**Kick-off: desktop pick and place machine**

Repair shops, labs and small electronics firms build boards in batches of ten to a few hundred. Placing parts by hand is too slow for them, and a production line is too dear. We will build a bench machine that sets surface mount parts on pasted boards. Plan for 600 a year.

**Work**
- Boards from 20 x 20 to 280 x 400 mm, 1.6 mm thick.
- Parts from 0402 to 20 x 20 mm, up to 5 mm high and 1.5 g.
- At least 1,000 parts an hour, placed within 0.1 mm.
- At least 24 reels loaded at once: 18 or more for 8 mm tape, the rest for 12, 16 and 24 mm.

**It must take**
- EIA-481 tape on 178 mm reels.
- One JEDEC tray, 315 x 135.9 x 7.62 mm.
- Standard nozzles with a 7 mm shank.

**Place**
- A bench 1,200 mm wide and 900 mm deep, everything included, also while it moves.
- 220 to 230 V mains, 15 to 35 °C. Customers have no compressed air.
- Two people carry it in: no single unit over 55 kg.

**Safety and service**
- An emergency stop at the front. Motion must not resume by itself when the stop is released or the mains return.
- Electronics and filters can be reached without taking the machine apart.

**Cost**
- Factory cost of 2,300 euros at most, without reels and nozzles.

**Shop**
We mill, turn, cut and bend sheet, weld and assemble. Regular suppliers do castings, mouldings in plastic and rubber, extrusions, stampings, springs, gears, forgings, printed parts, circuit boards, plating and paint. Motion, air and control parts come from catalogues.

# The design

## What the brief asks of the motion

Two parts need about 900 mm of travel between tape, camera and board. At 600 mm/s that takes 1.5 s. Ten starts at 0.07 s add 0.7 s, six vertical strokes at 0.4 s add 2.4 s, and two images add 1 s. That is 5.6 s a pair, or about 1,300 parts an hour.

The start time allows for a gantry of up to 11 kg: 100 N / 11 kg = 9 m/s².

## Layout on a 1,200 x 900 bench

| Choice | Taken | Alternative | Why the alternative loses |
|---|---|---|---|
| Who moves | gantry over a fixed board | board on a moving table | 400 board + 400 travel = 800 mm, which leaves 100 for drives and walls |
| Axis drive | toothed belt, 60 mm a turn | ball screw, 10 mm lead | 600 mm/s needs 3,600 rpm, against 600 rpm; it also costs more |
| Tape feed | passive lanes, one drag pin on the head | a powered feeder for each reel | at least 24 more drives, against the cost aim |
| Film peeling | one shaft with a slipping wheel for each lane | a motor for each lane | at least 23 more motors, against the cost aim |
| Reels | one separate rack at the left | racks on both sides | 1,040 + 231 = 1,271 mm wide |
| Nozzles | two, sharing each trip | one | about 0.3 s a part slower, and only one tip size at hand |

The rack also solves the carrying. The whole machine is budgeted at 56 kg, too much for one unit. The rack takes about 10 kg of that, with the compressor that replaces workshop air.

## Keeping the gantry square

The deck is the datum: 610 x 690 x 8 mm aluminium plate. Four doweled posts carry two bars 20 mm above it, so that the tapes pass beneath. Size 15 guides run on the bars.

A belt on each side pulls the gantry, and one 8 mm shaft joins them. At 100 N the far belt takes 50 N, or 0.48 N m. Over 599 mm the shaft winds up 0.009 rad, which is 0.09 mm at the belt. I accept this because it fades when the axis stops.

## A 10 mm stroke for two nozzles

One motor turns a rocker that pushes down either nozzle. Springs pull both up with about 5 N each, so they rise without power. Hollow-shaft steppers turn the nozzles and lead the vacuum through. One camera looks down at the board's marks and one looks up at the held part.

Raised tips stand 9 mm above the board. A 5 mm part passes the tray's top with 0.8 mm to spare.

## Pulling tape and film without feeders

Twenty lanes take 8 mm tape, four 12, two 16 and one 24. A 6 mm air cylinder drops the pin into a sprocket hole (0.4 MPa x 28 mm² = 11 N, less its spring), and the X axis pulls the tape along. Spent tape dives through one slot in the deck and leaves at the right over a chute, above the electrics.

Each peel wheel slips between keyed discs under one 8 N spring. With friction of 0.2 to 0.25 on both faces, it slips at 2.1 to 2.6 N of film pull. All 27 lanes together need 27 x 2.6 N x 14 mm = 0.98 N m, and the drive gives 2 N m. The shaft is 16 mm thick because 27 nips press on it with 100 N over 537 mm: it sags 0.3 mm, where 8 mm would sag about 5.

## Holding boards from 20 to 400 mm

The board lies in 1.5 mm rebates between a fixed bar and a sprung jaw on four 6 mm rods. The jaw runs on ball bushes, so that a small board off its middle does not jam it. Loose supports carry the middle of the board. Two more bars on the same rods hold the tray.

## Materials and processes at 600 a year

| Pieces | Material | Process, and what it asks |
|---|---|---|
| Housing, rack, hood, chute | steel DC01, 1 to 2 mm | laser, brake, powder; most of it welded. No tooling to pay off, so straight bends |
| Deck | aluminium 6061 | routed from plate, holes drilled in a jig |
| Posts, Y bars, clamp and tray bars, beam, saddles, drive brackets, head | aluminium 6061 | milled; paired bearing seats bored in one pass, cutter radii in corners |
| Head and beam covers | aluminium 5052 | laser, brake, weld |
| Lanes, levers, bases, spools, peel wheels | acetal | moulded; 0.5° draft, cores through the lane floor |
| Pinch wheels | PA6 | moulded |
| Shafts, rods | stainless 303; clamp rods of hardened steel, reel rods of aluminium 6061 | turned, or cut from ground or bright bar |
| Clutch discs; tape springs | stainless 304; 301 | stamped |
| Drag pin | 16MnCr5 | turned, case-hardened, ground |
| Nozzle holders | brass | turned |
| Peel tyres | silicone | cut from extruded tube |

Moulds suit the lanes: 12,000 of the 8 mm lane a year. Only 600 of the 24 mm lane are needed, so its mould is the hardest to justify.

Bought: motors, guides, belts, pulleys, bearings, energy chains, cameras, valves, pumps, compressor, computer, supplies, drivers and switches.

## Stopping, and staying stopped

The stop button breaks the 36 V feed to the motors and drops a latch. Only the start button sets the latch again. Housing, deck, hatch, rack and hood are earthed.

## Order of assembly

1. Weld and coat the housing; fit the electrics, the pumps and the wiring between them.
2. Fit posts, chute and up camera to the deck, and lower it on.
3. Fit lanes, board clamp and tray bars.
4. Fit Y bars, guides, shafts, belts and saddles.
5. Build the peeler on the bench and screw it on.
6. Fit the beam and X drive, then the head.
7. Fit chains, the cables and hoses that run through them, and covers; build and connect the rack.

## Check against the brief

The model has no guard or guard switch yet; what they need is named below.

- **Boards:** met. The clamp opens from 3 to 451 mm and the rebate is 318 mm long. Both nozzles reach all of a 280 x 400 board.
- **Part size:** met for large parts, one at a time: two of 20 x 20 mm sweep 2 x 14.1 = 28 mm as they turn, and the nozzles are 26 mm apart. 0402 is to be tested with a finer nozzle, because the fitted tip's 0.7 mm bore is wider than the part's 0.5 mm. Two 5 mm parts add up to more than the 9 mm under a raised tip, so tall parts go on last and the head must go round those already placed.
- **Part mass:** to be tested. The heaviest parts need a larger nozzle than the fitted 1.2 mm tip.
- **1,000 parts an hour:** to be tested; the estimate is 1,300.
- **Placing within 0.1 mm:** to be tested.
- **Reels:** met, with 25 reel bays: eighteen for 8 mm tape, four for 12, two for 16 and one for 24. Two of the 27 lanes, both for 8 mm tape, have no bay.
- **Tape and nozzles:** met for nozzles and flat tape. Tracks are 0.4 mm wider than their tape, which may be 0.3 mm over its width, and the nozzle bore is 7.15 mm. Tape with deep pockets is to be tested, because the leaf springs under it are shaped for flat tape.
- **178 mm reels:** met on width. For 8 mm tape the standard allows reels 14.4 mm wide, and bays at the lanes' pitch of 15.5 mm would leave only 13.5 mm between their 2 mm wires. At 16.65 mm they leave 14.65 mm, and the bays for wider tape have at least the same 0.25 mm to spare. Together they take 18 x 16.65 + 4 x 20.65 + 2 x 24.65 + 32.4 = 464 mm of the rack's 468, which is why there are 25 and not 27. Some tapes run up to 46 mm sideways on the 340 mm to their lanes; a full rack must show that the reels turn freely and that the tapes run well into their lanes.
- **Tray:** met for boards up to about 260 mm deep, with the tray pushed back as far as the nozzles reach. For deeper ones the tray bars are parked at the rear. The buyer must say whether those need the tray too: it would take 400 - 260 = 140 mm more travel, and the bench leaves the gantry 900 - 815 = 85 mm, less the guard.
- **Bench:** met without the guard. It is 1,040 mm wide. The gantry at its rear stop needs about 815 mm of depth, and the mains plug behind the rack about 870 mm. The guard must fit into the 1,200 - 1,040 = 160 mm of width and the 85 mm of depth behind the gantry.
- **Mains, no workshop air:** met, with two mains leads. Supplies and compressor are 230 V types, and the compressor's 5 bar covers the pin's 4 bar. The compressor runs all the time and spills what the pin does not use.
- **15 to 35 °C:** to be tested, with the motors warm and the guard shut.
- **Carrying:** to be weighed with the guard. The main unit is budgeted at about 46 kg, which leaves 55 - 46 = 9 kg for it.
- **Stop and restart:** met by the latch for every axis, with the stop button on the sloping front. Not met by the compressor: it has its own mains lead, keeps running under its hood and starts again by itself when the mains return. Its lead needs a relay that drops out with the latch.
- **Service:** met. A 500 x 84 mm opening at the right reaches the electronics, and one at the rear reaches the vacuum filters and pumps. The air filter hangs in the rack's hood, which two screws release.
- **Cost:** not costed, and the guard adds to it. A priced parts list must be set against the 2,300 euros before release. Passive lanes, one peel motor, one lift motor, belts and sheet steel serve it.

Besides the compressor's restart, two weak spots remain. The machine is open, and its gantry can push with 100 N or more: guarding is not met. Before release it needs a clear guard round the gantry's travel, with a switch that drops the latch when the guard is opened; the risk assessment must confirm both. Still to be worked out are how the guard opens for boards, trays and reels, how the tapes pass in and out, and where hinges and switch sit within the room and the 9 kg that are left. A nearly empty reel turns and tips over its rod at about the same tape pull, 0.3 to 0.4 N; this leaves no margin. Each reel needs free-running rollers of its own on the shared rods, or a bar must hold the reels down; either needs a test and perhaps gentler starts.

design.py (build123d, millimetres) builds the pieces and their assembly, and ends with product, the parts list, where each made piece names the folder of its shop programs. Part 1 of 7:

FILE: design.py
"""Desktop pick and place machine: two nozzles, 27 tape lanes, film peeler and reel rack."""

import math
from functools import cache
from itertools import accumulate

from build123d import *


# ======================================================================== sizes
UP, DOWN, LEFT, RIGHT, FRONT, BACK = (0, 0, 1), (0, 0, -1), (-1, 0, 0), (1, 0, 0), (0, -1, 0), (0, 1, 0)
SIDES = (-1, 1)
CUT = Mode.SUBTRACT
ALUMINIUM, BENT_ALUMINIUM, SHEET_STEEL = "aluminium 6061-T6", "aluminium 5052-H32", "steel DC01"
STAINLESS, CUT_STAINLESS, ACETAL = "stainless steel 304", "stainless steel 303", "acetal (POM)"
BRASS, PIN_STEEL, SPRING_STRIP, NYLON, ACRYLIC = "brass C360", "case-hardening steel 16MnCr5", "stainless spring steel 301", "PA6", "acrylic"
BAR_STEEL, SHAFT_STEEL, SILICONE = "free-cutting steel 11SMnPb30", "hardened shaft steel", "silicone"
DRAFT, SHUT_OFF = 0.5, 3  # degrees, in the moulds
SHUT_OFF_LEAN = math.tan(math.radians(SHUT_OFF))
TAPER = math.tan(math.radians(DRAFT))
ROOT_R = 0.6  # moulded inside corners

# Standard parts
PITCH = {2: 0.4, 3: 0.5, 4: 0.7, 5: 0.8, 10: 1}
POINT = 0.3  # a drill's point over its diameter
CLEARANCE = {2: 2.4, 3: 3.4, 4: 4.5, 5: 5.5}
COUNTERBORE = {2: 4.4, 3: 6.5, 4: 8, 5: 9.5}
CAP_HEAD = {2: (3.8, 1.5), 3: (5.5, 2.5), 4: (7, 3), 5: (8.5, 4)}  # across, key
BUTTON_HEAD = {3: (5.7, 2), 4: (7.6, 2.5), 5: (9.5, 3)}
SUNK_HEAD, LOCK_NUT = (6.72, 2), (5.5, 2.4, 4)  # M3: across and key; flats, thread and height
CLINCH_NUT = {3: (4.2, 6.3, 1.5), 4: (5.4, 7.9, 2), 5: (6.4, 8.7, 2)}  # shank, body, height
LOCK_WASHER = {3: (5.5, 3.2, 0.45), 4: (7, 4.3, 0.5)}  # outside, bore, thickness
BEARING_698, BEARING_688, BEARING_683 = (8, 11.5, 19, 6), (8, 10.6, 16, 5), (3, 4.3, 7, 3)  # bore, inner ring, outside, width
FLANGE_698, FLANGE_688 = (22, 1.5), (18, 1.1)  # across, thick
NEMA23, NEMA17, NEMA8 = (57, 47.14, 38.1, 4, 8), (42, 31, 22, 3, 5), (20, 16, 15, 2, 5)  # frame, holes, pilot, thread, shaft
MOTOR_THREAD = 6
SHAFT_FLAT, SHAFT_CHAMFER, END_THREAD, END_DRILLED = 0.5, 0.3, 12, 14
TIGHT = 0.02  # seats of pressed pins
SEAT_698, SEAT_688 = BEARING_698[2] - 0.01, BEARING_688[2] - 0.01  # K7
PIN_NECK = 3.5  # from the end of a grooved pin, DIN 1469
SENSOR_W, SENSOR_L, SENSOR_HOLE, SENSOR_LEAD, PIN_SENSOR_L = 8, 22, 4, 3, 20
SENSOR_GAP = 1  # steel comes this near to a sensor that trips at 2.5
FACE_RING, FACE_SEAT = (2.5, 1), (4.5, 0.75)  # O-ring: bore and cord; its seat: across and deep
LIP_SEAL, BALL_BUSH = (5, 9, 2), (6, 12, 19)  # rotary shaft seal and LM6UU: bore, outside, width
PLUGS = {"JST VH 4": (15.8, 8.5, 7, 3.96), "JST XH 6": (17.3, 5.7, 5, 2.5), "JST XH 4": (12.3, 5.7, 5, 2.5)}  # long, wide, how far they go in, pitch
# Coil springs: outside, wire, active turns, free length
COILS = {"Clamp spring": (7, 0.6, 8, 23), "Z spring": (4.5, 0.6, 47, 36), "Lever spring": (7, 0.6, 14, 37.5), "Clutch spring": (21.5, 1.2, 4, 34.5)}

# Base
DECK_W, DECK_D, DECK_T, DECK_Z = 610, 690, 8, 170
WORK_H = 21  # board, tapes and bars above the deck
WORK_Z = DECK_Z + WORK_H
UNDER_Z = DECK_Z - DECK_T
FOOT_H = 14
CASE_T, CASE_H, CASE_LIP = 2, UNDER_Z - FOOT_H, 26
FLOOR_Z = FOOT_H + CASE_T
NOSE_Y, NOSE_H, NOSE_R = -45, 79, 25
NOSE_LEAN = math.degrees(math.atan2(-NOSE_Y, CASE_H - NOSE_H))
VENT_Y, VENT_PITCH, VENT_COUNT = 6, 26, 22
HATCH, HATCH_LAP, HATCH_T, HATCH_VENTS, HATCH_EARTH = (120, 620, 18, 102), 15, 1.5, range(5, VENT_COUNT), (135, 85)  # the opening's y and z
FILTER_HATCH = (-286, -168, 22, 92)  # the opening's x and z
STOP_X, START_X, BUTTON_DOWN, BUTTON_HOLE = 208, 259, 35, 22.3
STOP_STROKE, START_STROKE, LEGEND_T = 4, 2, 1
AIR_Y, AIR_Z, BULKHEAD_HOLE, BULKHEAD_IN, BULKHEAD_OUT = 637, 41, 12.2, 18, 16
WASTE_SLOT = (-116, -86, 95, 559)  # its x and y
CHUTE_XS, CHUTE_YS, CHUTE_H, CHUTE_T, CHUTE_FLANGE, CHUTE_LIP = (-120, DECK_W / 2 - CASE_T - 0.5), (94, 560), 28, 1, 16, 7
CHUTE_SCREWS, CHUTE_MOUTH_H = (-100, 80, 260), 17
FAN_HOLES = 71.5
GROMMET_Y, GROMMET_Z, GROMMET_HOLE = 668, 130, 32
TIE_MOUNTS = {"left rear": (-150, 590), "left middle": (-150, 480), "left front": (-150, 335), "pumps": (-110, 230), "under camera": (-120, 140), "light": (-80, 120),
              "data front": (-20, 360), "data rear": (-20, 450), "data board": (-75, 290), "y driver": (-5, 335), "x driver": (62, 335), "left corner": (-165, 640), "peel drive": (-105, 305),
              "right rear": (122, 520), "right middle": (122, 400), "right front": (138, 290),
              "by the fan": (165, 575), "power rear": (146, 470), "power middle": (146, 345), "power board": (158, 250), "power front": (148, 110), "buttons": (208, 70),
              "head rear": (101, 480), "head front": (101, 350), "mains rear": (289, 480), "mains middle": (289, 380), "mains front": (289, 280)}
WALL_MOUNTS = {"wall right": (215, 125), "wall middle": (110, 110), "wall computer": (-10, 80), "wall left": (-145, 80), "wall corner": (-235, 120)}  # x and z
DRIVER_MOUNTS, DRIVER_H = {"y pulses": (-76, 390), "x pulses": (50, 390)}, 34  # on the drivers' lids
TIE_MOUNT_H, MOUNT_TURNS = 5, {"left corner": 30, "peel drive": 90, "data board": -25}
EARTH_STUDS, DECK_EARTH, NUT_H, LUG_T = ((285, 570), (215, 590), (125, 650), (285, 190)), (125, 590), 3.2, 0.8
RACK_STUDS, HOOD_STUD_X, EARTH_WASHER = ((-92, 590), (-45, 675)), -46, LOCK_WASHER[4][2]
SUPPLIES, TERMINAL_PITCH, TERMINAL_IN, TERMINAL_Z = {"Motor supply": (115, 215), "Logic supply": (97, 99)}, 9.5, 7, 16
SUPPLY_TERMINALS = ("L", "N", "PE", "COM1", "COM2", "V1", "V2")
INLET_DEPTH, STOP_DEPTH, START_DEPTH, TAB_L = 55, 42, 30, 8
TABS = {"Mains inlet": (INLET_DEPTH, 12, 6.3, ("PE", "N", "L")), "Emergency stop switch": (STOP_DEPTH, 10, 6.3, ("1", "2")),
        "Start switch": (START_DEPTH, 10, 2.8, ("1", "2"))}  # depth, pitch, width and names
# Sockets: plug, place along the face, width and height
SOCKET_Z, COMPUTER_D = 22, 130
COMPUTER_SOCKETS = {"camera": ("USB-A", -42, 13, 6), "board": ("USB-A", -20, 13, 6), "head": ("USB-A", 35, 13, 6), "power": ("pluggable 3.81 2", 75, 9, 12)}
DRIVER_SOCKETS = {"power": ("pluggable 5.08 2", -38, 11, 9), "drive": ("pluggable 5.08 4", -18, 21, 9),
                  "feedback": ("pluggable 3.81 6", 8, 24, 8), "step": ("pluggable 3.81 6", 35, 24, 8)}
DRIVER_BAY = (32, 20)  # the terminals' x and z
MOTION_BOARD, BOARD_INSET, BOARD_CORNER, BOARD_T, SPACER_H = (160, 110), 5, 2, 1.6, 20
UNIT_HOLES = {"Computer": (150, 100), "Motor supply": (50, 150), "Logic supply": (40, 55), "Stepper driver": (46, 110),
              "Vacuum pump": (56, 50), "Compressor": (70, 100)}
UNIT_FLANGE, PUMP_PORT, REDUCER_L, FILTER_L = 3, (-10, -44, 58), 18, 32

# Belts: 3 mm pitch, 20 teeth, 60 mm a turn
BELT_PITCH, BELT_W, BELT_BACK, TOOTH_R, TOOTH_SUNK, PULLEY_TEETH = 3, 15, 1.2, 0.85, 0.3, 20
PULLEY_R, PULLEY_HALF, PULLEY_HUB, PULLEY_SCREW, PULLEY_GAP = 9.2, 9, 16, 12.5, 1
BELT_OFF = PULLEY_HALF + PULLEY_GAP  # from the bearing's face to the belt's middle
BELT_R = PULLEY_R + BELT_BACK
SHAFT_D, SPACER_D = 8, 11
CLAMP_L, CLAMP_T, CLAMP_SCREWS, TOOTH_GROOVE = 20, 6, 11, (2, 1.2)
CLAMP_GROOVES = [BELT_PITCH * (k - 2.5) for k in range(6)]
TENSION_GAP, JACK_SCREW_X, GUIDE_PIN, GUIDE_PIN_IN = 4 * BELT_PITCH, 40, (33, 5), 14

# Size 15 guides
RAIL_W, RAIL_H, RAIL_PITCH, RAIL_SEAT, RAIL_CAP = 15, 12.5, 60, 7.2, (7.5, 1.1)
BLOCK_W, BLOCK_H, BLOCK_HOLES, WIPER_T, WIPER_HOLES = 34, 24, 26, 3, ((-12.5, 10), (12.5, 10))
BUFFER_D, BUFFER_H, BUFFER_SEAT = 12, 16, 10
BUMPER_D, BUMPER_L, BUMPER_STUD = 10, 15, 8
GREASE_Z, GREASE_THREAD = 20, 6

# Y axis
Y_RANGE = (-510, 30)
MID_Y = DECK_D / 2
POST_X, POST_W, POST_OUT, POST_IN, POST_FOOT, POST_STEP = 273, 30, 13, 11, 29, 20
FRONT_POST_H, REAR_POST_H = 68, 55
HORN_W, HORN_H = 11, 8  # carries a rear post's bumper
POST_SCREWS, POST_DOWELS, DOWEL_IN, DOWEL_SLIP = ((272, 32), (267, 48)), ((258, 28), (283, 40)), 6, 4.02
IDLER_Y, Y_SHAFT_Z = 25, 210
DRIVE_Y = DECK_D - IDLER_Y
POST_FACE = POST_X + POST_W / 2
HUB_W = POST_W + 2 * FLANGE_698[1]
HUB_FACE = POST_X + HUB_W / 2
Y_BELT_X = HUB_FACE + BELT_OFF
Y_BAR_X, Y_BAR_W, Y_BAR_T, Y_BAR_L = 267, 30, 12, 617
Y_RAIL_X, Y_RAIL_L = 261, 616
Y_RAIL_Z = DECK_Z + POST_STEP + Y_BAR_T
Y_RAIL_HOLES = [RAIL_PITCH * (k - 4.5) for k in range(10)]
Y_BLOCK_L = 40
Y_MOTOR_X, Y_MOTOR_L, Y_BRACKET_T = -354, 96, 8
COUPLING_X, COUPLING_SCREWS = -332, (-7, 7)
BONDED_D = SHAFT_D - 0.03  # shafts that are set in their bearings with retaining compound
CROSS_SHAFT_L = HUB_FACE + BELT_OFF + PULLEY_HUB - COUPLING_X - 1
IDLER_SHAFT_L = HUB_W + BELT_OFF + PULLEY_HUB - 0.5
CROSS_SHAFT_FLATS, IDLER_SHAFT_FLATS = [(0, 26), (CROSS_SHAFT_L - 10, CROSS_SHAFT_L)], [(IDLER_SHAFT_L - 10, IDLER_SHAFT_L)]

# X axis
X_RANGE = (-402, 28)
BEAM_Y, BEAM_W, BEAM_T, BEAM_ENDS = 628, 36, 12, (-303.5, 319.5)
SADDLE_Z, SADDLE_T, SADDLE_IN, SADDLE_OUT, CLAMP_SCREW_X = Y_RAIL_Z + BLOCK_H, 10, BLOCK_W / 2 + 1, 47, 24
BEAM_Z = SADDLE_Z + SADDLE_T
BLOCK_LEAD = 30  # the Y blocks run ahead of the beam, under the gantry's centre of mass
BLOCK_Y = BEAM_Y - BLOCK_LEAD
# A saddle from its block's middle, x outward: its nose meets the front bumper and its notch the rear one
SADDLE_FRONT, SADDLE_NOSE, SADDLE_NOTCH, SADDLE_CLAMP, BEAM_SCREWS = -14, (5, 17), (14, 31), -BELT_PITCH, (-13, 35.5)
NOSE_END, NOTCH_END = IDLER_Y + POST_IN + BUMPER_L - BLOCK_Y - Y_RANGE[0], DRIVE_Y - POST_IN - BUMPER_L - BLOCK_Y - Y_RANGE[1]
Y_SENSOR_Y, Y_SENSOR_Z, FLAG_T, FLAG_ENDS, FLAG_BLADE = 659, 185, 1.5, (5, 32), (8, 20)
BELT_UNDER, BELT_EDGE = Y_SHAFT_Z + PULLEY_R - SADDLE_Z, Y_BELT_X - Y_RAIL_X - BELT_W / 2 - 0.5  # the Y belt's upper run, from the saddle
X_RAIL_Z = BEAM_Z + BEAM_T
X_RAIL_X, X_RAIL_L, X_BLOCK_L = 18, 486, 57
X_RAIL_HOLES = [RAIL_PITCH * (k - 3.5) for k in range(8)]
X_BELT_Z, X_IDLER_X, X_MOTOR_X, X_MOTOR_L, X_BRACKET_T, BRACKET_FOOT = 285.5, -278, 291, 78, 6, 8
X_MOTOR_Y = BEAM_Y + BEAM_W / 2
X_IDLER_SCREWS = ((-16, 0), (16, -12))  # both clear of the belt
COVER_T = 1.5
IDLER_COVER_W, MOTOR_COVER_W = 53, 58
IDLER_COVER = [(49, 0), (49, 72), (-8, 72, 8), (-22, 62, 8), (-22, 0)]
MOTOR_COVER = [(18, 80), (-18, 80, 8), (-32, 68, 8), (-32, 12, 8), (-23, 0)]
IDLER_NOTCH = [(-18.5, 0), (-18.5, 22), (-10, 30), (-10, 62, 2), (18.5, 62, 2), (18.5, 0)]
MOTOR_NOTCH, MOTOR_COVER_BACK = [(-18.5, 0), (-18.5, 63, 2), (7, 63), (7, 80)], [(9, 0), (9, 80)]

# Energy chains: the number of links, and their headings from the lower run, round the bend and along the cambered upper run
CHAINS = {"Y": (36, (0, 13.5, 40.5, 67.5, 94.5, 121.5, 148.5, 168, 173, 175.5, 177, 178, 179, 180)),
          "X": (33, (0, 20, 48, 76, 104, 132, 160, 173, 176, 177, 178, 178, 179, 180))}
CHAIN_LYING, CHAIN_RESTING = 15, 14  # links on the tray at home, and those that never leave it
CHAIN_PITCH, CHAIN_H, CHAIN_WALL, CHAIN_FLOOR, CHAIN_HOLES = 20, 20, 5, 2.5, ((6, 0), (14, 0))
CHAIN_SAG, CHAIN_BEND, CHAIN_EYE, CHAIN_PIN, CHAIN_PLAY = 0.5, 33, 14, 6, 0.1
Y_CHAIN_X, Y_CHAIN_Y, Y_CHAIN_W, Y_TRAY_Z, Y_TRAY_W = 344, 649, 40, 216, 46
X_CHAIN_X, X_CHAIN_Y, X_CHAIN_W = 240, 706, 32
TRAY_T, CHAIN_END_L, CHAIN_END_T, CHAIN_END_HOLES = 1.5, 37, 3, (24, 32)
SHOE_TIE, SHOE_SADDLE, TRAY_TIE, CHAIN_CABLE = 15, 3, -12, 7.5
HEAD_GROMMET, HEAD_GROMMET_HOLE, X_TRAY_ENDS = (8, 306), 17, (-290, 265)  # x from the head's middle and z

# Head
HEAD_X, NOZZLE_Y, NOZZLE_OFF, Z_STROKE = 205, 536, 13, 10
HEAD_W, HEAD_COVER_Z = 68, 239
HEAD_COVER = [(109, 79), (109, 113, 8), (85, 136, 8), (-22, 136, 14), (-22, 0)]
HEAD_LEFT_NOTCH = [(21, 0), (21, 72, 5), (101, 72, 3), (101, 42), (109, 42)]
HEAD_RIGHT_NOTCH = [(36, 0), (36, 79, 5)]
HEAD_SLOTS, HEAD_SLOT_Z = (-12, 0, 12), 20
PLATE_Y, PLATE_T, PLATE_Z, PLATE_H, PLATE_W = 564, 8, 222, 144, HEAD_W - 2 * COVER_T
CARRIAGE_Z, CARRIAGE_T, CARRIAGE_W = X_RAIL_Z + BLOCK_H, 8, 58
Z_RAIL_Z, Z_RAIL_L, Z_RAIL_HOLES = 267.5, 75, (-30, -10, 10, 30)  # size 9 guide
Z_BLOCK_Z, Z_BLOCK_L, Z_BLOCK_H, Z_BLOCK_HOLES = 282, 29, 10, (10, 15)
SHELF_Z, SHELF_T, SLIDE_HALF, SLIDE_T, TURN_MOTOR_L, MAGNET = 252, 4, 11, 7, 30, 2
CAP_H, CAP_SCREW, SHAFT_STUB, BARB_H = 9, NEMA8[1] / math.sqrt(2), 3.5, 8
X_CLAMP_L, X_CLAMP_GROOVES = 36, [BELT_PITCH * (k + 0.5) for k in range(-6, 6)]
SLIDE_Y = PLATE_Y - Z_BLOCK_H - SLIDE_T
ROCKER_Z, ROCKER_T, Z_MOTOR_L = 325, 8, 34
NOZZLE_L, OVERTRAVEL = 26, 1  # the stroke ends so far below the work, and the sprung tip takes it up
ROCKER_SWING, ROCKER_TOUCH = (math.degrees(math.asin(drop / NOZZLE_OFF)) for drop in (Z_STROKE, Z_STROKE - OVERTRAVEL))
Z_SPRING_X, Z_SPRING_Z, Z_SPRING_L = 27.5, 269, 48
HOLDER_Z, HOLDER_L, HOLDER_D, HOLDER_SCREW = WORK_Z - OVERTRAVEL + Z_STROKE + NOZZLE_L, 20, 11.5, 15.5
GROOVE_Z, BALL_D, BALL_GROOVE, BALL_SEAT = 3.5, 3, 5.5, (3.1, 2)
BALL_X, BALL_Z = 4.65, 3.85  # the balls bear on the groove's upper edge, and draw the nozzle up against the holder
HOLDER_BORE, HOLDER_RELIEF, HOLDER_SOCKET, AIR_BORE = (7.15, 7.2), (6.8, 7.8), 10, 2.5
PIN_X, PIN_STROKE, PIN_FOOT_Z, PIN_GUIDE_H, PIN_SHELF_Z, PIN_L = 162, 15, 202, 12, 243, 32
PIN_HEAD, PIN_SOCKET, PIN_SHANK = 8.5, (3.02, 3.8), [(0.3, 0), (0.65, 1), (0.65, 5.5), (1.48, 6.5), (1.48, PIN_GUIDE_H - 1 + PIN_STROKE)]
PIN_BUSH, PIN_DRILL, PIN_SCREW_Z = (5, 3.2), 2.8, 29.5  # the guide bush's outside and bore
LEAD_BUSH = (5, 4, 7, 1)  # outside, bore, collar and its thickness
PIN_TAPER = ((6, PIN_GUIDE_H), (8, PIN_SHELF_Z - PIN_FOOT_Z - 5))
MANIFOLD_Z, MANIFOLD_W, MANIFOLD_L, MANIFOLD_T = 348, 62, 50, 12
VALVE_XS, VALVE_Y, VALVE_PORTS, VALVE_L, SENSE_X = (-NOZZLE_OFF, NOZZLE_OFF, -26), 39.5, 9, 32, 22  # both nozzles and the pin
OUTLET_Y, INLET_Y = VALVE_Y - VALVE_PORTS / 2, VALVE_Y + VALVE_PORTS / 2
LEAD_NOTCH = (27, 334.5)  # x from the head's middle and z
PIN_HOSE_Z, CYLINDER_H, FITTING_H = 303, 30, 13
HEAD_BOARD, HEAD_BOARD_Z, PILLARS, PILLAR_L = (63, 126), 302.5, (55, 118), 40
SENSE_PORTS, SENSE_PORT_D, SENSE_PORT_H = [(s * SENSE_X, MANIFOLD_Z + MANIFOLD_T / 2 - HEAD_BOARD_Z) for s in SIDES], 3, 10
DOWN_CAMERA_Y, CAMERA_HOLES, CAMERA_PLUG = 590, 14, 7
LAMP_SCREWS = [(s * 4, PLATE_Z + 6 - CARRIAGE_Z) for s in SIDES]  # x and z from the camera's seat
LAMP_LUG = [PLATE_Y + PLATE_T - DOWN_CAMERA_Y + y for y in (0, 5)]

# Tape lanes: tape 8, 12, 16 and 24 in tracks 0.4 wider
TAPES = [8] * 20 + [12] * 4 + [16] * 2 + [24]
LANE_X, LANE_Y, LANE_L, LANE_WALL, LANE_FLOOR, TRACK_PLAY = -197, 94, 70, 2.2, 2.5, 0.4
TAPE_GAP = {8: 7.5, 12: 5.5, 16: 5.5}  # from a tape's edge to the next
LANE_PITCH = TAPES[0] + TAPE_GAP[TAPES[0]]
LANE_YS = list(accumulate(((tape + after) / 2 + TAPE_GAP[tape] for tape, after in zip(TAPES, TAPES[1:])), initial=LANE_Y + LANE_PITCH / 2))
LANE_SCREW, LANE_PEG, BRIDGES, BRIDGE_T = 5, 45, ((11, 29), (54, LANE_L)), 2.5
DIVE_R = 25  # the last bridge is a hood that turns the spent tape down into the deck's slot
TAPE_T, FILM_T, LEAF_T, LEAF_W, SPROCKET_EDGE = 0.8, 0.05, 0.4, 6.8, 1.75
LEAF_FREE = (11, 9)  # degrees that the leaf's root and knee are bent further than they sit: it presses the tape with 3.5 N
SPROCKET_Y, POCKET_OFF = TAPES[0] / 2 - SPROCKET_EDGE, -1.25  # EIA-481: from the tape's middle, the holes lie to the left of its travel
LOADED_YS = [LANE_YS[k] for k in (16, 1, 2, 3)]  # lanes with a reel bay straight behind them

# Peeler: places are (x, z) from the peel shaft
PEEL_X, PEEL_Z, PEEL_FRONT, PEEL_REAR, PEEL_T = -361, 259, 47.5, 585, 2.5
PEEL_SPAN = PEEL_REAR - PEEL_FRONT
PEEL_SHAFT_L = PEEL_SPAN + 2 * (PEEL_T + FLANGE_688[1])
PEEL_SHAFT_D, PEEL_FLAT, PEEL_SHOULDERS = 16, 7, (6, PEEL_SHAFT_L - 36)  # the flat from the axis
PEEL_JOURNAL, PEEL_PULLEY_FLAT = SHAFT_D - 0.01, (PEEL_SHOULDERS[1] + 1, PEEL_SHOULDERS[1] + 10)
LEVER_BAR, STRIP_ROD, SPOOL_ROD, TAPE_ROD, SPARE_HOLE, PEEL_MOTOR = (-36, 31), (-22, -4), (42, -57), (14, -78), (9, -67), (12, -124)
PEEL_OUTLINE = [(48, -40), (24, 24, 25), (6, 35, 25), (-44, 47, 10), (-53, 30, 10)]
BAR_SQUARE, LEVER_TILT, LEVER_W, LEVER_WALL, LEVER_TOP, LEVER_WEB, LEVER_TAIL = 12, 17, 14.5, 1.6, 20, 18, 58
LEVER_PIN, LEVER_PIN_SEAT, LEVER_PIN_KNURL = (3, 14), 2.95, 1.4
BASE_W, BASE_HALF, BASE_SEAT, BASE_REACH, BASE_STOP, PIVOT_H, LEVER_SPRING_X, WELL_D = 11, 8.5, -6, 25, 13, 13, -19, 7.6
LEVER_OPEN = math.degrees(math.asin((LEVER_WEB - PIVOT_H) / math.hypot(BASE_REACH, BASE_STOP - PIVOT_H)) - math.atan2(BASE_STOP - PIVOT_H, BASE_REACH))
WHEEL_R, WHEEL_L, PINCH_R, PINCH_ANGLE, DISC_D, DISC_T = 14, 13.5, 10, 103, 22, 2
SLEEVE_D, TYRE_BORE, TYRE_W = 21, 20, 11
WHEEL_WEB, WHEEL_RIM = 2, 2
PEEL_BELT_Y, PEEL_BELT_W, PEEL_PULLEY_R, PEEL_TEETH, PEEL_PULLEY_HUB, PEEL_PULLEY_SCREW, PEEL_MOTOR_L = 569, 10, 28.3, 60, 15.5, 11, 76
PEEL_SLIDE = (-1.5, 4)  # the motor's way down and up in its slots, to tension the belt
HANGER_Y, CLUTCH_SPRING_L, COLLAR_L, SPOOL_R, SPOOL_COUNT = 553, 20, 8, 6.5, 30
SPOOL_COLLAR, CLUTCH_COLLAR = 14, 26
SPRING_GUIDE_D, SPRING_GUIDE_L = 18.5, CLUTCH_SPRING_L - 3
STACK_SPACER_BORE = PEEL_SHAFT_D + 0.2

# Plug and place of the sockets on the two motors outside the housing
MOTOR_SOCKETS = {"Y motor": {"motor": ("JST VH 4", (-NEMA23[0] / 2, -8, 28 - Y_MOTOR_L)), "encoder": ("JST XH 6", (-NEMA23[0] / 2, -8, 14 - Y_MOTOR_L))},
                 "Peel motor": {"peel": ("JST XH 4", (-NEMA23[0] / 2, 15, 5 - PEEL_MOTOR_L))}}

# Board clamp and deck fittings
ROD_D, ROD_H, ROD_XS, ROD_YS = 6, 12.5, (-59, -11, 83, 131), (105, 657)
PAIR_XS = ((ROD_XS[0] + ROD_XS[1]) / 2, (ROD_XS[2] + ROD_XS[3]) / 2)
BUSH_D, BUSH_L, BAR_W, BAR_UNDER, REBATE = 8, 4, 14, 5.5, 1.5
BUSH_TIGHT, ROD_HOLE, ROD_BORE, ROD_SEAT, BALL_BUSH_SEAT = 0.06, ROD_D + 0.1, ROD_D + 0.2, ROD_D + 0.01, BALL_BUSH[1] + 0.02
FIXED_Y, FIXED_W, FIXED_ENDS = 92, 25, (-95, 226)
WORK_BOARD, WORK_BOARD_X = (132, 100), -14
JAW_Y, JAW_ENDS, JAW_GAP, JAW_GIVE = FIXED_Y + FIXED_W + WORK_BOARD[1] - 2 * REBATE, (-123, 195), 16, 5
STOP_BAR_Y, STOP_BAR_ENDS = JAW_Y + BAR_W + JAW_GAP, (-90, 160)
TRAY_SIZE, TRAY_X, TRAY_BAY, TRAY_SEAT = (315, 135.9, 7.62), 68, 136.5, 16.6  # JEDEC tray; a part 5.5 high passes over it
TRAY_LIP, TRAY_BAR_W, TRAY_BAR_H, TRAY_BAR_ENDS = 15, 18, 23.5, (-92, 230)
ROD_CLAMP, CLAMP_POCKET = (58, 8), (65, 8.4, 11)  # length and side; length, width and roof
TRAY_Y = 456
TRAY_BAR_YS = (TRAY_Y - TRAY_BAY / 2 - TRAY_LIP, TRAY_Y + TRAY_BAY / 2 + TRAY_LIP - TRAY_BAR_W)
HOLDER_Y, ROD_HOLDER_T, ROD_HOLDER_W, ROD_HOLDER_H, ROD_HOLDER_FOOT = 645, 12, 16, 23, 6
SLIT_W, SLIT_END, PINCH_SCREW_Z = 1, 6.5, 18.5
SUPPORTS = [(PAIR_XS[0], 145, 1, 40), (PAIR_XS[1], 145, 1, 60), (PAIR_XS[0], 303, -1, 55), (PAIR_XS[1], 303, 1, 46)]  # screw x, y, way, reach
SUPPORT_H, SUPPORT_THREAD, THUMB_SCREW_L, SPARE_SUPPORT_Y = 5, 4.8, 12, 461
SUPPORT_STEM, SUPPORT_HEAD, SUPPORT_RELIEF = 8, (18, 3.5), (3, 1.1)
POCKET_ENDS, POCKET_Y, POCKET_H, CHIP = (-124, 125), 37, WORK_H, (72, 44)
CAMERA_X, CAMERA_Y, CAMERA_BLOCK, CAMERA_BLOCK_H, CAMERA_BODY, CAMERA_Z = -160, 60, 68, 20, 29, 85
CAMERA_BRACKET_SCREWS = ((-106, 32), (-26, 32))
LIGHT_LEAD, LIGHT_CONE = 20, (48, 62)

# Reel rack: places are (x, z), x from the middle between the reel rods and z from the bench
RACK_X, RACK_Y, RACK_L, RACK_T, RACK_END_T = -540, 52, 700, 1.5, 2
RACK_RIGHT, RACK_TOP, RACK_WALL_H, RACK_FLOOR = 100, 180, 149, 13
RACK_TOE, RACK_NOSE, RACK_LIP, RACK_SHOULDER = (-109, 0), (-131, 85, 25), (-114, 113), (-72, RACK_TOP)
RACK_LEAN = (RACK_NOSE[0] - RACK_TOE[0]) / RACK_NOSE[1]
REEL_ROD_X, REEL_ROD_Z, REEL_ROD_D, REEL_D, REEL_HUB, PACK_R = 68, 47, 12, 178, 60, 70
REEL_Z = REEL_ROD_Z + math.sqrt(((REEL_D + REEL_ROD_D) / 2) ** 2 - REEL_ROD_X ** 2)
DIVIDER_D, DIVIDER_L, DIVIDER_SLOPE, DIVIDER_LEG, DIVIDER_BEND, DIVIDER_FOOT, COMB_T = 2, 201, 7, 9, 4.5, (-106, 104), 6
DIVIDER_RUN = Pos(DIVIDER_BEND, 0, DIVIDER_LEG) * Rot(0, 90 - DIVIDER_SLOPE, 0) * Pos(-DIVIDER_BEND, 0, 0)  # where the wire leaves its bend
REEL_BAY = {8: 16.65, 12: 20.65, 16: 24.65}  # from divider to divider: EIA-481's widest reel, the wire and 0.25 of play; the reel for 24 stands against the partition
DIVIDER_YS = list(accumulate((REEL_BAY[tape] for tape in TAPES[2:-1]), initial=RACK_Y + 6))  # two lanes for 8 mm tape have no bay
HOOD_Y, HOOD_VENT, AIR_HOLE, AIR_HOLE_Z = 470, (56, 7), (44, 18), 123
BAFFLE_Y, MAINS_BAY_X, BOBBIN = 516, -54, (15, 10)
HOOD_L = RACK_L - RACK_END_T - HOOD_Y
HOOD_PORT_X, GAUGE_Y, RELIEF_Y, REGULATOR_Y = 69, 48, 134, 176
HANDLE_X, HANDLE_Z, HANDLE_HOLES, HANDLE_HALF, HANDLE_BLOCK, HANDLE_PLATE = -3, 162, 50, 40, 30, 1
HANDLE_PIVOT, KNUCKLE_R = (6, 4.6), 3.5
GAUGE_FACE, GAUGE_BEZEL, DIAL_Z, DIAL_T, GLASS_Z, GLASS_T = 38, 8, 2, 1, 5.5, 1.5
PORT_D, PORT_PITCH, PORT_L = 9.73, 0.907, 6  # G1/8
ELBOW_RISE, SOCKET_L, REGULATOR_PORT_Z, RELIEF_L = 10, 18, -28, 16


# ======================================================================== places
def facing(point, way):
    """A frame at a point with its z along a way; its x points up where the way is level."""
    return Location(Plane(point, x_dir=RIGHT if way[2] else UP, z_dir=way))


def grid(across, along):
    """The corners of a rectangle about the origin."""
    return [(i * across / 2, j * along / 2) for i in SIDES for j in SIDES]


def behind(place, spots, grip):
    """Frames that face the other way, a grip behind the plane of a place."""
    return [place * Pos(x, y, -grip) * Rot(180, 0, 0) for x, y in spots]


def chain_pins(headings):
    """The pivots of an energy chain, from its anchor to its moving end."""
    pins = [(CHAIN_PITCH, CHAIN_H / 2)]
    for heading in map(math.radians, headings):
        pins.append((pins[-1][0] + CHAIN_PITCH * math.cos(heading), pins[-1][1] + CHAIN_PITCH * math.sin(heading)))
    return pins


def chain_headings(axis, travel=0):
    """The headings of a chain's links once its end has travelled from home: the bend rolls on half as far, and keeps its height."""
    count, bend = CHAINS[axis]

    def shape(lying, tightness):
        steps = [min(max((link + 1 - lying) * tightness, 0), len(bend) - 1) for link in range(count)]
        return [bend[int(step)] + (bend[math.ceil(step)] - bend[int(step)]) * (step % 1) for step in steps]

    lying, tightness = CHAIN_LYING, 1
    home, height = chain_pins(shape(lying, tightness))[-1]
    for _ in range(12):
        x, z = chain_pins(shape(lying, tightness))[-1]
        lying, tightness = lying + (home + travel - x) / (2 * CHAIN_PITCH), tightness * z / height
    return shape(lying, tightness)


def chain_places(axis, anchor):
    """A frame at the first pivot of each link, and one at the moving end."""
    headings = chain_headings(axis)
    pivots = [anchor * Pos(x, 0, z) for x, z in chain_pins(headings)]
    return [pivot * Rot(0, -heading, 0) for pivot, heading in zip(pivots, headings)], pivots[-1] * Rot(0, 0, 180)


def peeler(spot, y):
    """A point of the peeler in the machine."""
    return (PEEL_X + spot[0], y, PEEL_Z + spot[1])


def on_nose(x):
    """A frame on the housing's sloping face."""
    return Pos(x, 0, UNDER_Z) * Rot(90 - NOSE_LEAN, 0, 0) * Pos(0, -BUTTON_DOWN, 0)


CENTRE = [(0, 0)]
AXIS = (0, 0)
RACK = Pos(RACK_X, RACK_Y, 0)
HANDLES = [RACK * Pos(HANDLE_X, y, HANDLE_Z) * Rot(0, 0, turn) * Rot(90, 0, 0) for y, turn in ((0, 0), (RACK_L, 180))]
HOOD = RACK * Pos(0, HOOD_Y, 0)
HOOD_PORTS = [HOOD * Pos(HOOD_PORT_X, y, RACK_TOP) for y in (GAUGE_Y, RELIEF_Y, REGULATOR_Y)]
BULKHEADS = [facing((-DECK_W / 2, AIR_Y, AIR_Z), LEFT), facing((RACK_X + RACK_RIGHT, AIR_Y, AIR_Z + 35), RIGHT)]
COMPRESSOR = RACK * Pos(-15, 580, RACK_FLOOR + RACK_T + BOBBIN[1])
COMPRESSOR_PORT, GAUGE_PORT = facing((0, -32, 127), BACK) * Rot(0, 0, 120), facing((0, 0, -20), DOWN) * Rot(0, 0, 180)
# The regulator's inlet, outlet and gauge port, each with its x the way the hose leaves
REGULATOR_PORTS = [Location(Plane(Vector(way) * 20 + (0, 0, REGULATOR_PORT_Z), x_dir=hose, z_dir=way)) for way, hose in ((BACK, LEFT), (FRONT, DOWN), (LEFT, FRONT))]
# Each bearing pair's outer face: left and right idler, left and right end of the cross shaft, X idler
HUBS = [*(facing((s * HUB_FACE, y, Y_SHAFT_Z), (s, 0, 0)) for y in (IDLER_Y, DRIVE_Y) for s in SIDES),
        facing((X_IDLER_X, BEAM_Y + BELT_OFF, X_BELT_Z), FRONT)]
HUB_BEARINGS = [hub * seat for hub in HUBS for seat in (Rot(180, 0, 0), Pos(0, 0, -HUB_W))]
Y_RAILS = [Pos(s * Y_RAIL_X, MID_Y, Y_RAIL_Z) for s in SIDES]
Y_BLOCKS = [Pos(s * Y_RAIL_X, BLOCK_Y, Y_RAIL_Z) for s in SIDES]
SADDLES = [Pos(s * Y_RAIL_X, BLOCK_Y, SADDLE_Z) * Rot(0, 0, 90 - 90 * s) for s in SIDES]
TENSIONERS = [Pos(0, SADDLE_FRONT - TENSION_GAP - CLAMP_L / 2, 0) * p for p in SADDLES]
BELT_ENDS = [Pos(0, SADDLE_CLAMP, 0) * p for p in SADDLES] + TENSIONERS
X_RAIL = Pos(X_RAIL_X, BEAM_Y, X_RAIL_Z) * Rot(0, 0, -90)
X_BLOCK = Pos(HEAD_X, BEAM_Y, X_RAIL_Z) * Rot(0, 0, -90)
Y_MOTOR = facing((Y_MOTOR_X, DRIVE_Y, Y_SHAFT_Z), RIGHT)
X_MOTOR = facing((X_MOTOR_X, X_MOTOR_Y, X_BELT_Z), FRONT)
Z_MOTOR = facing((HEAD_X, PLATE_Y + PLATE_T, ROCKER_Z), FRONT)
FILM_MOTOR = facing(peeler(PEEL_MOTOR, PEEL_REAR + PEEL_T), FRONT)
Y_CHAIN_AT = Pos(Y_CHAIN_X, Y_CHAIN_Y, Y_TRAY_Z) * Rot(0, 0, -90)
X_CHAIN_AT = Pos(X_CHAIN_X, X_CHAIN_Y, BEAM_Z) * Rot(0, 0, 180)
(Y_LINKS, Y_CHAIN_END), (X_LINKS, X_CHAIN_END) = chain_places("Y", Y_CHAIN_AT), chain_places("X", X_CHAIN_AT)
GREASE_PORTS = {s: [place * facing((0, s * (length / 2 - WIPER_T), GREASE_Z), (0, s, 0))
                    for place, length in zip([*Y_BLOCKS, X_BLOCK], (Y_BLOCK_L, Y_BLOCK_L, X_BLOCK_L))] for s in SIDES}
NOZZLES = [Pos(HEAD_X + s * NOZZLE_OFF, NOZZLE_Y, 0) for s in SIDES]
Z_RAILS = [facing((HEAD_X + s * NOZZLE_OFF, PLATE_Y, Z_RAIL_Z), FRONT) for s in SIDES]
Z_BLOCKS = [facing((HEAD_X + s * NOZZLE_OFF, PLATE_Y, Z_BLOCK_Z), FRONT) for s in SIDES]
ROLLERS = [facing((HEAD_X + s * NOZZLE_OFF, PLATE_Y - ROCKER_T - 3, ROCKER_Z), FRONT) for s in SIDES]
TURN_MOTORS = [n * facing((0, 0, SHELF_Z), DOWN) * Rot(0, 0, 135 + 45 * s) for n, s in zip(NOZZLES, SIDES)]
CAPS = [p * Pos(0, 0, -TURN_MOTOR_L) * Rot(0, 0, 45) * Rot(180, 0, 0) for p in TURN_MOTORS]
MANIFOLD = Pos(HEAD_X, PLATE_Y + PLATE_T, MANIFOLD_Z)
VALVES = [MANIFOLD * Pos(x, VALVE_Y, MANIFOLD_T) for x in VALVE_XS]
# Under the manifold the three inlets and the pin's outlet; at its front the nozzles' outlets and the sensors' taps
UNDER_PORTS = [*(facing((x, INLET_Y, 0), DOWN) for x in VALVE_XS), facing((VALVE_XS[2], OUTLET_Y, 0), DOWN)]
FRONT_PORTS = [facing((s * x, 0, MANIFOLD_T / 2), FRONT) for x in (NOZZLE_OFF, SENSE_X) for s in SIDES]
# A bundle runs along a tie mount's y
MOUNTS = {**{name: Pos(x, y, FLOOR_Z + z) * Rot(0, 0, MOUNT_TURNS.get(name, 0)) for spots, z in ((TIE_MOUNTS, 0), (DRIVER_MOUNTS, DRIVER_H)) for name, (x, y) in spots.items()},
          **{name: facing((x, DECK_D - CASE_T, z), FRONT) for name, (x, z) in WALL_MOUNTS.items()},
          "x motor": facing((X_MOTOR_X + 5, X_MOTOR_Y + X_MOTOR_L, X_BELT_Z + 10), BACK) * Rot(0, 0, 90),
          "x sensor": facing((X_MOTOR_X - NEMA23[0] / 2, X_MOTOR_Y + 38, X_BELT_Z + 8), LEFT) * Rot(0, 0, 90),
          "x fixed": X_CHAIN_AT * Pos(-12, 0, 0) * Rot(0, 0, 90),
          "up camera": facing((CAMERA_X + CAMERA_BODY / 2, CAMERA_Y + 4, CAMERA_Z), RIGHT) * Rot(0, 0, 90)}
MOUNT_SEATS = [*["Housing shell-1"] * len(TIE_MOUNTS), "Stepper driver-1", "Stepper driver-2", *["Rear panel-1"] * len(WALL_MOUNTS),
               "X motor-1", "X motor-1", "X chain tray-1", "Up camera-1"]
LEVERS = [Pos(peeler(LEVER_BAR, y)) * Rot(0, LEVER_TILT, 0) for y in LANE_YS]
PEEL_WHEELS = [facing(peeler(AXIS, y), BACK) for y in LANE_YS]
PINCHES = [Pos(peeler(AXIS, y)) * Rot(0, -PINCH_ANGLE, 0) * Pos(WHEEL_R + PINCH_R + FILM_T / 2, 0, 0) * Rot(-90, 0, 0) for y in LANE_YS]
PEEL_BEARINGS = [facing(peeler(AXIS, PEEL_FRONT - PEEL_T - FLANGE_688[1]), BACK), facing(peeler(AXIS, PEEL_REAR + PEEL_T + FLANGE_688[1]), FRONT)]
DISC_YS = [LANE_YS[0] - WHEEL_L / 2 - DISC_T,
           *(a + WHEEL_L / 2 + DISC_T * k for a, b in zip(LANE_YS, LANE_YS[1:]) for k in range(round((b - a - WHEEL_L) / DISC_T))),
           LANE_YS[-1] + WHEEL_L / 2]
CHIP_AT = Pos(CHIP[0], POCKET_Y + CHIP[1], DECK_Z + POCKET_H)

# Every copy of every piece but the fasteners
AT = {
    # Base
    "Housing shell": [Pos(0, 0, FOOT_H)],
    "Left side panel": [Pos(-DECK_W / 2, 0, FOOT_H)],
    "Right side panel": [Pos(DECK_W / 2, 0, FOOT_H)],
    "Service hatch": [Pos(DECK_W / 2, 0, FOOT_H)],
    "Rear panel": [Pos(0, DECK_D, FOOT_H)],
    "Filter hatch": [Pos(0, DECK_D, FOOT_H)],
    "Foot": [Pos(x, MID_Y + y, 0) for x, y in grid(470, 540)],
    "Deck": [Pos(0, 0, DECK_Z)],
    "Tape chute": [Pos(0, 0, UNDER_Z)],
    "Stop legend plate": [on_nose(STOP_X)],
    "Emergency stop switch": [on_nose(STOP_X) * Pos(0, 0, LEGEND_T)],
    "Emergency stop button": [on_nose(STOP_X) * Pos(0, 0, LEGEND_T)],
    "Start switch": [on_nose(START_X)],
    "Start button": [on_nose(START_X)],
    "Switch nut": [p for x in (STOP_X, START_X) for p in behind(on_nose(x), CENTRE, CASE_T)],
    "Air bulkhead": BULKHEADS,
    "Hose reducer": behind(BULKHEADS[0], CENTRE, BULKHEAD_IN),
    "Bulkhead nut": [*behind(BULKHEADS[0], CENTRE, CASE_T), *behind(BULKHEADS[1], CENTRE, RACK_T), *behind(HOOD_PORTS[1], CENTRE, RACK_T)],
    "Computer": [Pos(10, DECK_D - CASE_T - 1 - COMPUTER_D / 2, FLOOR_Z)],
    "Motor supply": [Pos(218, 410, FLOOR_Z) * Rot(0, 0, 180)],
    "Logic supply": [Pos(218, 160, FLOOR_Z) * Rot(0, 0, 180)],
    "Stepper driver": [Pos(x, 430, FLOOR_Z) for x in (-85, 45)],
    "Vacuum pump": [Pos(-210, y, FLOOR_Z) * Rot(0, 0, 180) for y in (380, 510)],
    "Motion board": [Pos(45, 230, FLOOR_Z + SPACER_H)],
    "Grommet": [facing((s * DECK_W / 2, GROMMET_Y, GROMMET_Z), (s, 0, 0)) for s in SIDES],
    "Tie mount": list(MOUNTS.values()),
    "Fan": [facing((190, DECK_D - CASE_T, 68), FRONT)],
    "Mains inlet": [facing((264, DECK_D, 68), BACK), RACK * facing((-80, RACK_L, 62), BACK)],
    # Y axis
    "Front left post": [Pos(-POST_X, IDLER_Y, DECK_Z)],
    "Front right post": [Pos(POST_X, IDLER_Y, DECK_Z)],
    "Rear left post": [Pos(-POST_X, DRIVE_Y, DECK_Z)],
    "Rear right post": [Pos(POST_X, DRIVE_Y, DECK_Z)],
    "Y bar": [Pos(s * Y_BAR_X, MID_Y, DECK_Z + POST_STEP) * Rot(0, 0, 90 - 90 * s) for s in SIDES],
    "Y rail": Y_RAILS,
    "Y block": Y_BLOCKS,
    "Y block wiper": [b * Rot(0, 0, 90 - 90 * s) * Pos(0, (Y_BLOCK_L - WIPER_T) / 2, 0) for b in Y_BLOCKS for s in SIDES],
    "Grease nipple": [port * Pos(0, 0, WIPER_T) * Rot(0, 0, 30) for port in GREASE_PORTS[-1]],
    "Rail cap": [*(r * Pos(0, y, RAIL_H) for r in Y_RAILS for y in Y_RAIL_HOLES), *(X_RAIL * Pos(0, y, RAIL_H) for y in X_RAIL_HOLES)],
    "Buffer": [Pos(HEAD_X + end + s * (X_BLOCK_L + BUFFER_D) / 2, BEAM_Y, X_RAIL_Z) for s, end in zip(SIDES, X_RANGE)],
    "Bumper": [*(facing((s * (Y_RAIL_X + sum(SADDLE_NOSE) / 2), IDLER_Y + POST_IN, SADDLE_Z + SADDLE_T / 2), BACK) for s in SIDES),
               *(facing((s * (Y_RAIL_X + sum(SADDLE_NOTCH) / 2), DRIVE_Y - POST_IN, DECK_Z + REAR_POST_H + HORN_H - BUMPER_D / 2), FRONT) for s in SIDES)],
    "Shaft bearing outer ring": HUB_BEARINGS,
    "Shaft bearing inner ring": HUB_BEARINGS,
    "Idler shaft": [HUBS[k] * Pos(0, 0, -HUB_W) for k in (0, 1, 4)],
    "Cross shaft": [facing((COUPLING_X + 1, DRIVE_Y, Y_SHAFT_Z), RIGHT)],
    "Pulley spacer": HUBS,
    "Pulley": [*(hub * Pos(0, 0, BELT_OFF) for hub in HUBS), facing((X_MOTOR_X, BEAM_Y, X_BELT_Z), BACK), facing(peeler(PEEL_MOTOR, PEEL_BELT_Y), FRONT)],
    "Y belt": [Pos(s * Y_BELT_X, IDLER_Y, Y_SHAFT_Z) * Rot(0, 0, 90) for s in SIDES],
    "Coupling": [facing((COUPLING_X, DRIVE_Y, Y_SHAFT_Z), RIGHT)],
    "Y motor plate": [Y_MOTOR],
    "Y motor bracket": [Pos(Y_MOTOR_X, DRIVE_Y, Y_SHAFT_Z)],
    "Y motor": [Y_MOTOR],
    "Y motor shaft": [Y_MOTOR],
    "Y chain tray": [Pos(Y_CHAIN_X, MID_Y, Y_TRAY_Z)],
    "Y chain anchor": [Y_CHAIN_AT],
    "Y chain link": Y_LINKS,
    "Y chain end": [Y_CHAIN_END],
    # Y home on the rear right post sees the flag, and X home behind the beam sees the guide block, each with its side
    "Proximity sensor": [facing((Y_BAR_X - Y_BAR_W / 2, Y_SENSOR_Y, Y_SENSOR_Z), LEFT) * Rot(0, 0, -90), facing((257, BEAM_Y + BEAM_W / 2, BEAM_Z + BEAM_T / 2), BACK)],
    "Pin sensor": [facing((PIN_X, NOZZLE_Y + PIN_HEAD / 2 + SENSOR_GAP + PIN_SENSOR_L - SENSOR_HOLE, PIN_SHELF_Z - 5), DOWN) * Rot(0, 0, 90)],
    # Gantry
    "Left saddle": [Pos(SADDLES[0].position)],
    "Right saddle": SADDLES[1:],
    "Home flag": [SADDLES[1] * Pos(-SADDLE_IN, 0, 0)],
    "Belt tensioner": TENSIONERS,
    "Y belt clamp": [p * Pos(CLAMP_SCREW_X, 0, BELT_UNDER) for p in BELT_ENDS],
    "Beam": [Pos(0, BEAM_Y, BEAM_Z)],
    "X rail": [X_RAIL],
    "X block": [X_BLOCK],
    "X block wiper": [X_BLOCK * Rot(0, 0, 90 - 90 * s) * Pos(0, (X_BLOCK_L - WIPER_T) / 2, 0) for s in SIDES],
    "X idler bracket": [Pos(X_IDLER_X, BEAM_Y, X_RAIL_Z)],
    "X motor bracket": [Pos(X_MOTOR_X, X_MOTOR_Y, X_RAIL_Z)],
    "X motor": [X_MOTOR],
    "X motor shaft": [X_MOTOR],
    "X belt": [Pos(X_IDLER_X, BEAM_Y, X_BELT_Z)],
    "Idler cover wrap": [Pos(BEAM_ENDS[0], BEAM_Y, BEAM_Z)],
    "Idler cover outer cheek": [Pos(BEAM_ENDS[0] - COVER_T, BEAM_Y, BEAM_Z)],
    "Idler cover inner cheek": [Pos(BEAM_ENDS[0] + IDLER_COVER_W - 2 * COVER_T, BEAM_Y, BEAM_Z)],
    "Drive cover wrap": [Pos(BEAM_ENDS[1] - MOTOR_COVER_W + 2 * COVER_T, BEAM_Y, BEAM_Z)],
    "Drive cover outer cheek": [Pos(BEAM_ENDS[1], BEAM_Y, BEAM_Z)],
    "Drive cover inner cheek": [Pos(BEAM_ENDS[1] - MOTOR_COVER_W + COVER_T, BEAM_Y, BEAM_Z)],
    "Y chain bracket": [Pos(BEAM_ENDS[1], X_MOTOR_Y, X_BELT_Z)],
    "X chain tray": [Pos(0, X_CHAIN_Y, BEAM_Z)],
    "X chain anchor": [X_CHAIN_AT],
    "X chain link": X_LINKS,
    "X chain end": [X_CHAIN_END],
    # Head
    "Head carriage": [Pos(HEAD_X, BEAM_Y, CARRIAGE_Z)],
    "X belt clamp": [Pos(HEAD_X, BEAM_Y, X_BELT_Z - PULLEY_R)],
    "X chain bracket": [Pos(HEAD_X, BEAM_Y + BLOCK_W / 2, CARRIAGE_Z)],
    "Head grommet": [facing((HEAD_X + HEAD_GROMMET[0], BEAM_Y + BLOCK_W / 2 + TRAY_T, HEAD_GROMMET[1]), BACK)],
    "Head plate": [Pos(HEAD_X, PLATE_Y, PLATE_Z)],
    "Z rail": Z_RAILS,
    "Z block": Z_BLOCKS,
    "Nozzle slide": [n * Pos(0, 0, SHELF_Z) for n in NOZZLES],
    "Slide magnet": [n * facing((0, -SLIDE_HALF, SHELF_Z - SHELF_T / 2), BACK) for n in NOZZLES],
    "Z spring": [Pos(HEAD_X + s * Z_SPRING_X, SLIDE_Y + SLIDE_T / 2, Z_SPRING_Z) for s in SIDES],
    "Z motor": [Z_MOTOR],
    "Z motor shaft": [Z_MOTOR],
    "Rocker": [facing((HEAD_X, PLATE_Y - 1, ROCKER_Z), FRONT)],
    "Rocker roller outer ring": ROLLERS,
    "Rocker roller inner ring": ROLLERS,
    "Nozzle motor": TURN_MOTORS,
    "Nozzle motor shaft": [n * facing((0, 0, SHELF_Z), DOWN) * Rot(0, 0, 90) for n in NOZZLES],
    "Vacuum cap": CAPS,
    "Shaft seal": CAPS,
    "Face seal": [*(n * Pos(0, 0, HOLDER_Z + HOLDER_L - HOLDER_SOCKET - FACE_SEAT[1] / 2) for n in NOZZLES),
                  *(p * Pos(0, s * VALVE_PORTS / 2, FACE_SEAT[1] / 2) for p in VALVES for s in SIDES)],
    "Nozzle holder": [n * Pos(0, 0, HOLDER_Z) for n in NOZZLES],
    "Detent ball": [n * Pos(s * BALL_X, 0, HOLDER_Z + BALL_Z) for n in NOZZLES for s in SIDES],
    "Detent band": [n * Pos(0, 0, HOLDER_Z + BALL_Z) for n in NOZZLES],
    "Nozzle": [n * Pos(0, 0, HOLDER_Z) for n in NOZZLES],

    "Pin bracket": [Pos(PIN_X, NOZZLE_Y, PIN_FOOT_Z)],
    "Pin bush": [Pos(PIN_X, NOZZLE_Y, PIN_FOOT_Z)],
    "Lead bush": [facing((PIN_X, PLATE_Y + PLATE_T, PIN_SHELF_Z - 5 - SENSOR_W + SENSOR_LEAD), BACK)],
    "Pin cylinder": [Pos(PIN_X, NOZZLE_Y, PIN_SHELF_Z)],
    "Pin cylinder rod": [Pos(PIN_X, NOZZLE_Y, PIN_SHELF_Z)],
    "Cylinder nut": [Pos(PIN_X, NOZZLE_Y, PIN_SHELF_Z)],
    "Drag pin": [Pos(PIN_X, NOZZLE_Y, PIN_FOOT_Z + 1)],
    "Down camera": [Pos(HEAD_X, DOWN_CAMERA_Y, CARRIAGE_Z)],
    "Valve manifold": [MANIFOLD],
    "Solenoid valve": VALVES,
    "Hose fitting": [MANIFOLD * port for port in UNDER_PORTS],
    "Hose barb": [*(p * Pos(0, 0, CAP_H) for p in CAPS), *(MANIFOLD * port for port in FRONT_PORTS)],
    "Board pillar": [facing((HEAD_X + x, PLATE_Y, HEAD_BOARD_Z + z), FRONT) for x, z in grid(*PILLARS)],
    "Head board": [Pos(HEAD_X, PLATE_Y - PILLAR_L, HEAD_BOARD_Z) * Rot(90, 0, 0)],
    "Head cover wrap": [Pos(HEAD_X, NOZZLE_Y, HEAD_COVER_Z)],
    "Head cover left cheek": [Pos(HEAD_X - HEAD_W / 2, NOZZLE_Y, HEAD_COVER_Z)],
    "Head cover right cheek": [Pos(HEAD_X + PLATE_W / 2, NOZZLE_Y, HEAD_COVER_Z)],
    "Head window": [Pos(HEAD_X, NOZZLE_Y + HEAD_COVER[-1][0] + COVER_T, HEAD_COVER_Z + HEAD_SLOT_Z) * Rot(-90, 0, 0)],
    # Lanes and peeler
    **{f"Tape lane {width}": [Pos(LANE_X, y, DECK_Z) for y, tape in zip(LANE_YS, TAPES) if tape == width] for width in sorted(set(TAPES))},
    "Tape leaf spring": [Pos(LANE_X, y, DECK_Z + LANE_FLOOR) for y in LANE_YS],
    "Peeler front plate": [Pos(peeler(AXIS, PEEL_FRONT - PEEL_T))],
    "Peeler rear plate": [Pos(peeler(AXIS, PEEL_REAR))],
    "Lever bar": [Pos(peeler(LEVER_BAR, PEEL_FRONT)) * Rot(0, LEVER_TILT, 0)],
    "Stripper rod": [facing(peeler(STRIP_ROD, PEEL_FRONT), BACK)],
    "Stripper hanger": [Pos(peeler(LEVER_BAR, HANGER_Y)) * Rot(0, LEVER_TILT, 0)],
    "Spool rod": [facing(peeler(SPOOL_ROD, PEEL_FRONT), BACK)],
    "Tape rod": [facing(peeler(TAPE_ROD, PEEL_FRONT), BACK)],
    "Film spool": [facing(peeler(SPOOL_ROD, LANE_YS[0] + LANE_PITCH * k), BACK) for k in range(SPOOL_COUNT)],
    "Spool collar": [facing(peeler(SPOOL_ROD, y), BACK) for y in (LANE_Y - COLLAR_L, LANE_Y + LANE_PITCH * SPOOL_COUNT)],
    "Peel shaft": PEEL_BEARINGS[:1],
    "Peel bearing outer ring": PEEL_BEARINGS,
    "Peel bearing inner ring": PEEL_BEARINGS,
    "Peel wheel": PEEL_WHEELS,
    "Peel tyre": PEEL_WHEELS,
    "Clutch disc": [facing(peeler(AXIS, y), BACK) for y in DISC_YS],
    "Stack spacer": [facing(peeler(AXIS, DISC_YS[-1] + DISC_T), BACK)],
    "Clutch spring": [facing(peeler(AXIS, DISC_YS[0] - CLUTCH_SPRING_L), BACK)],
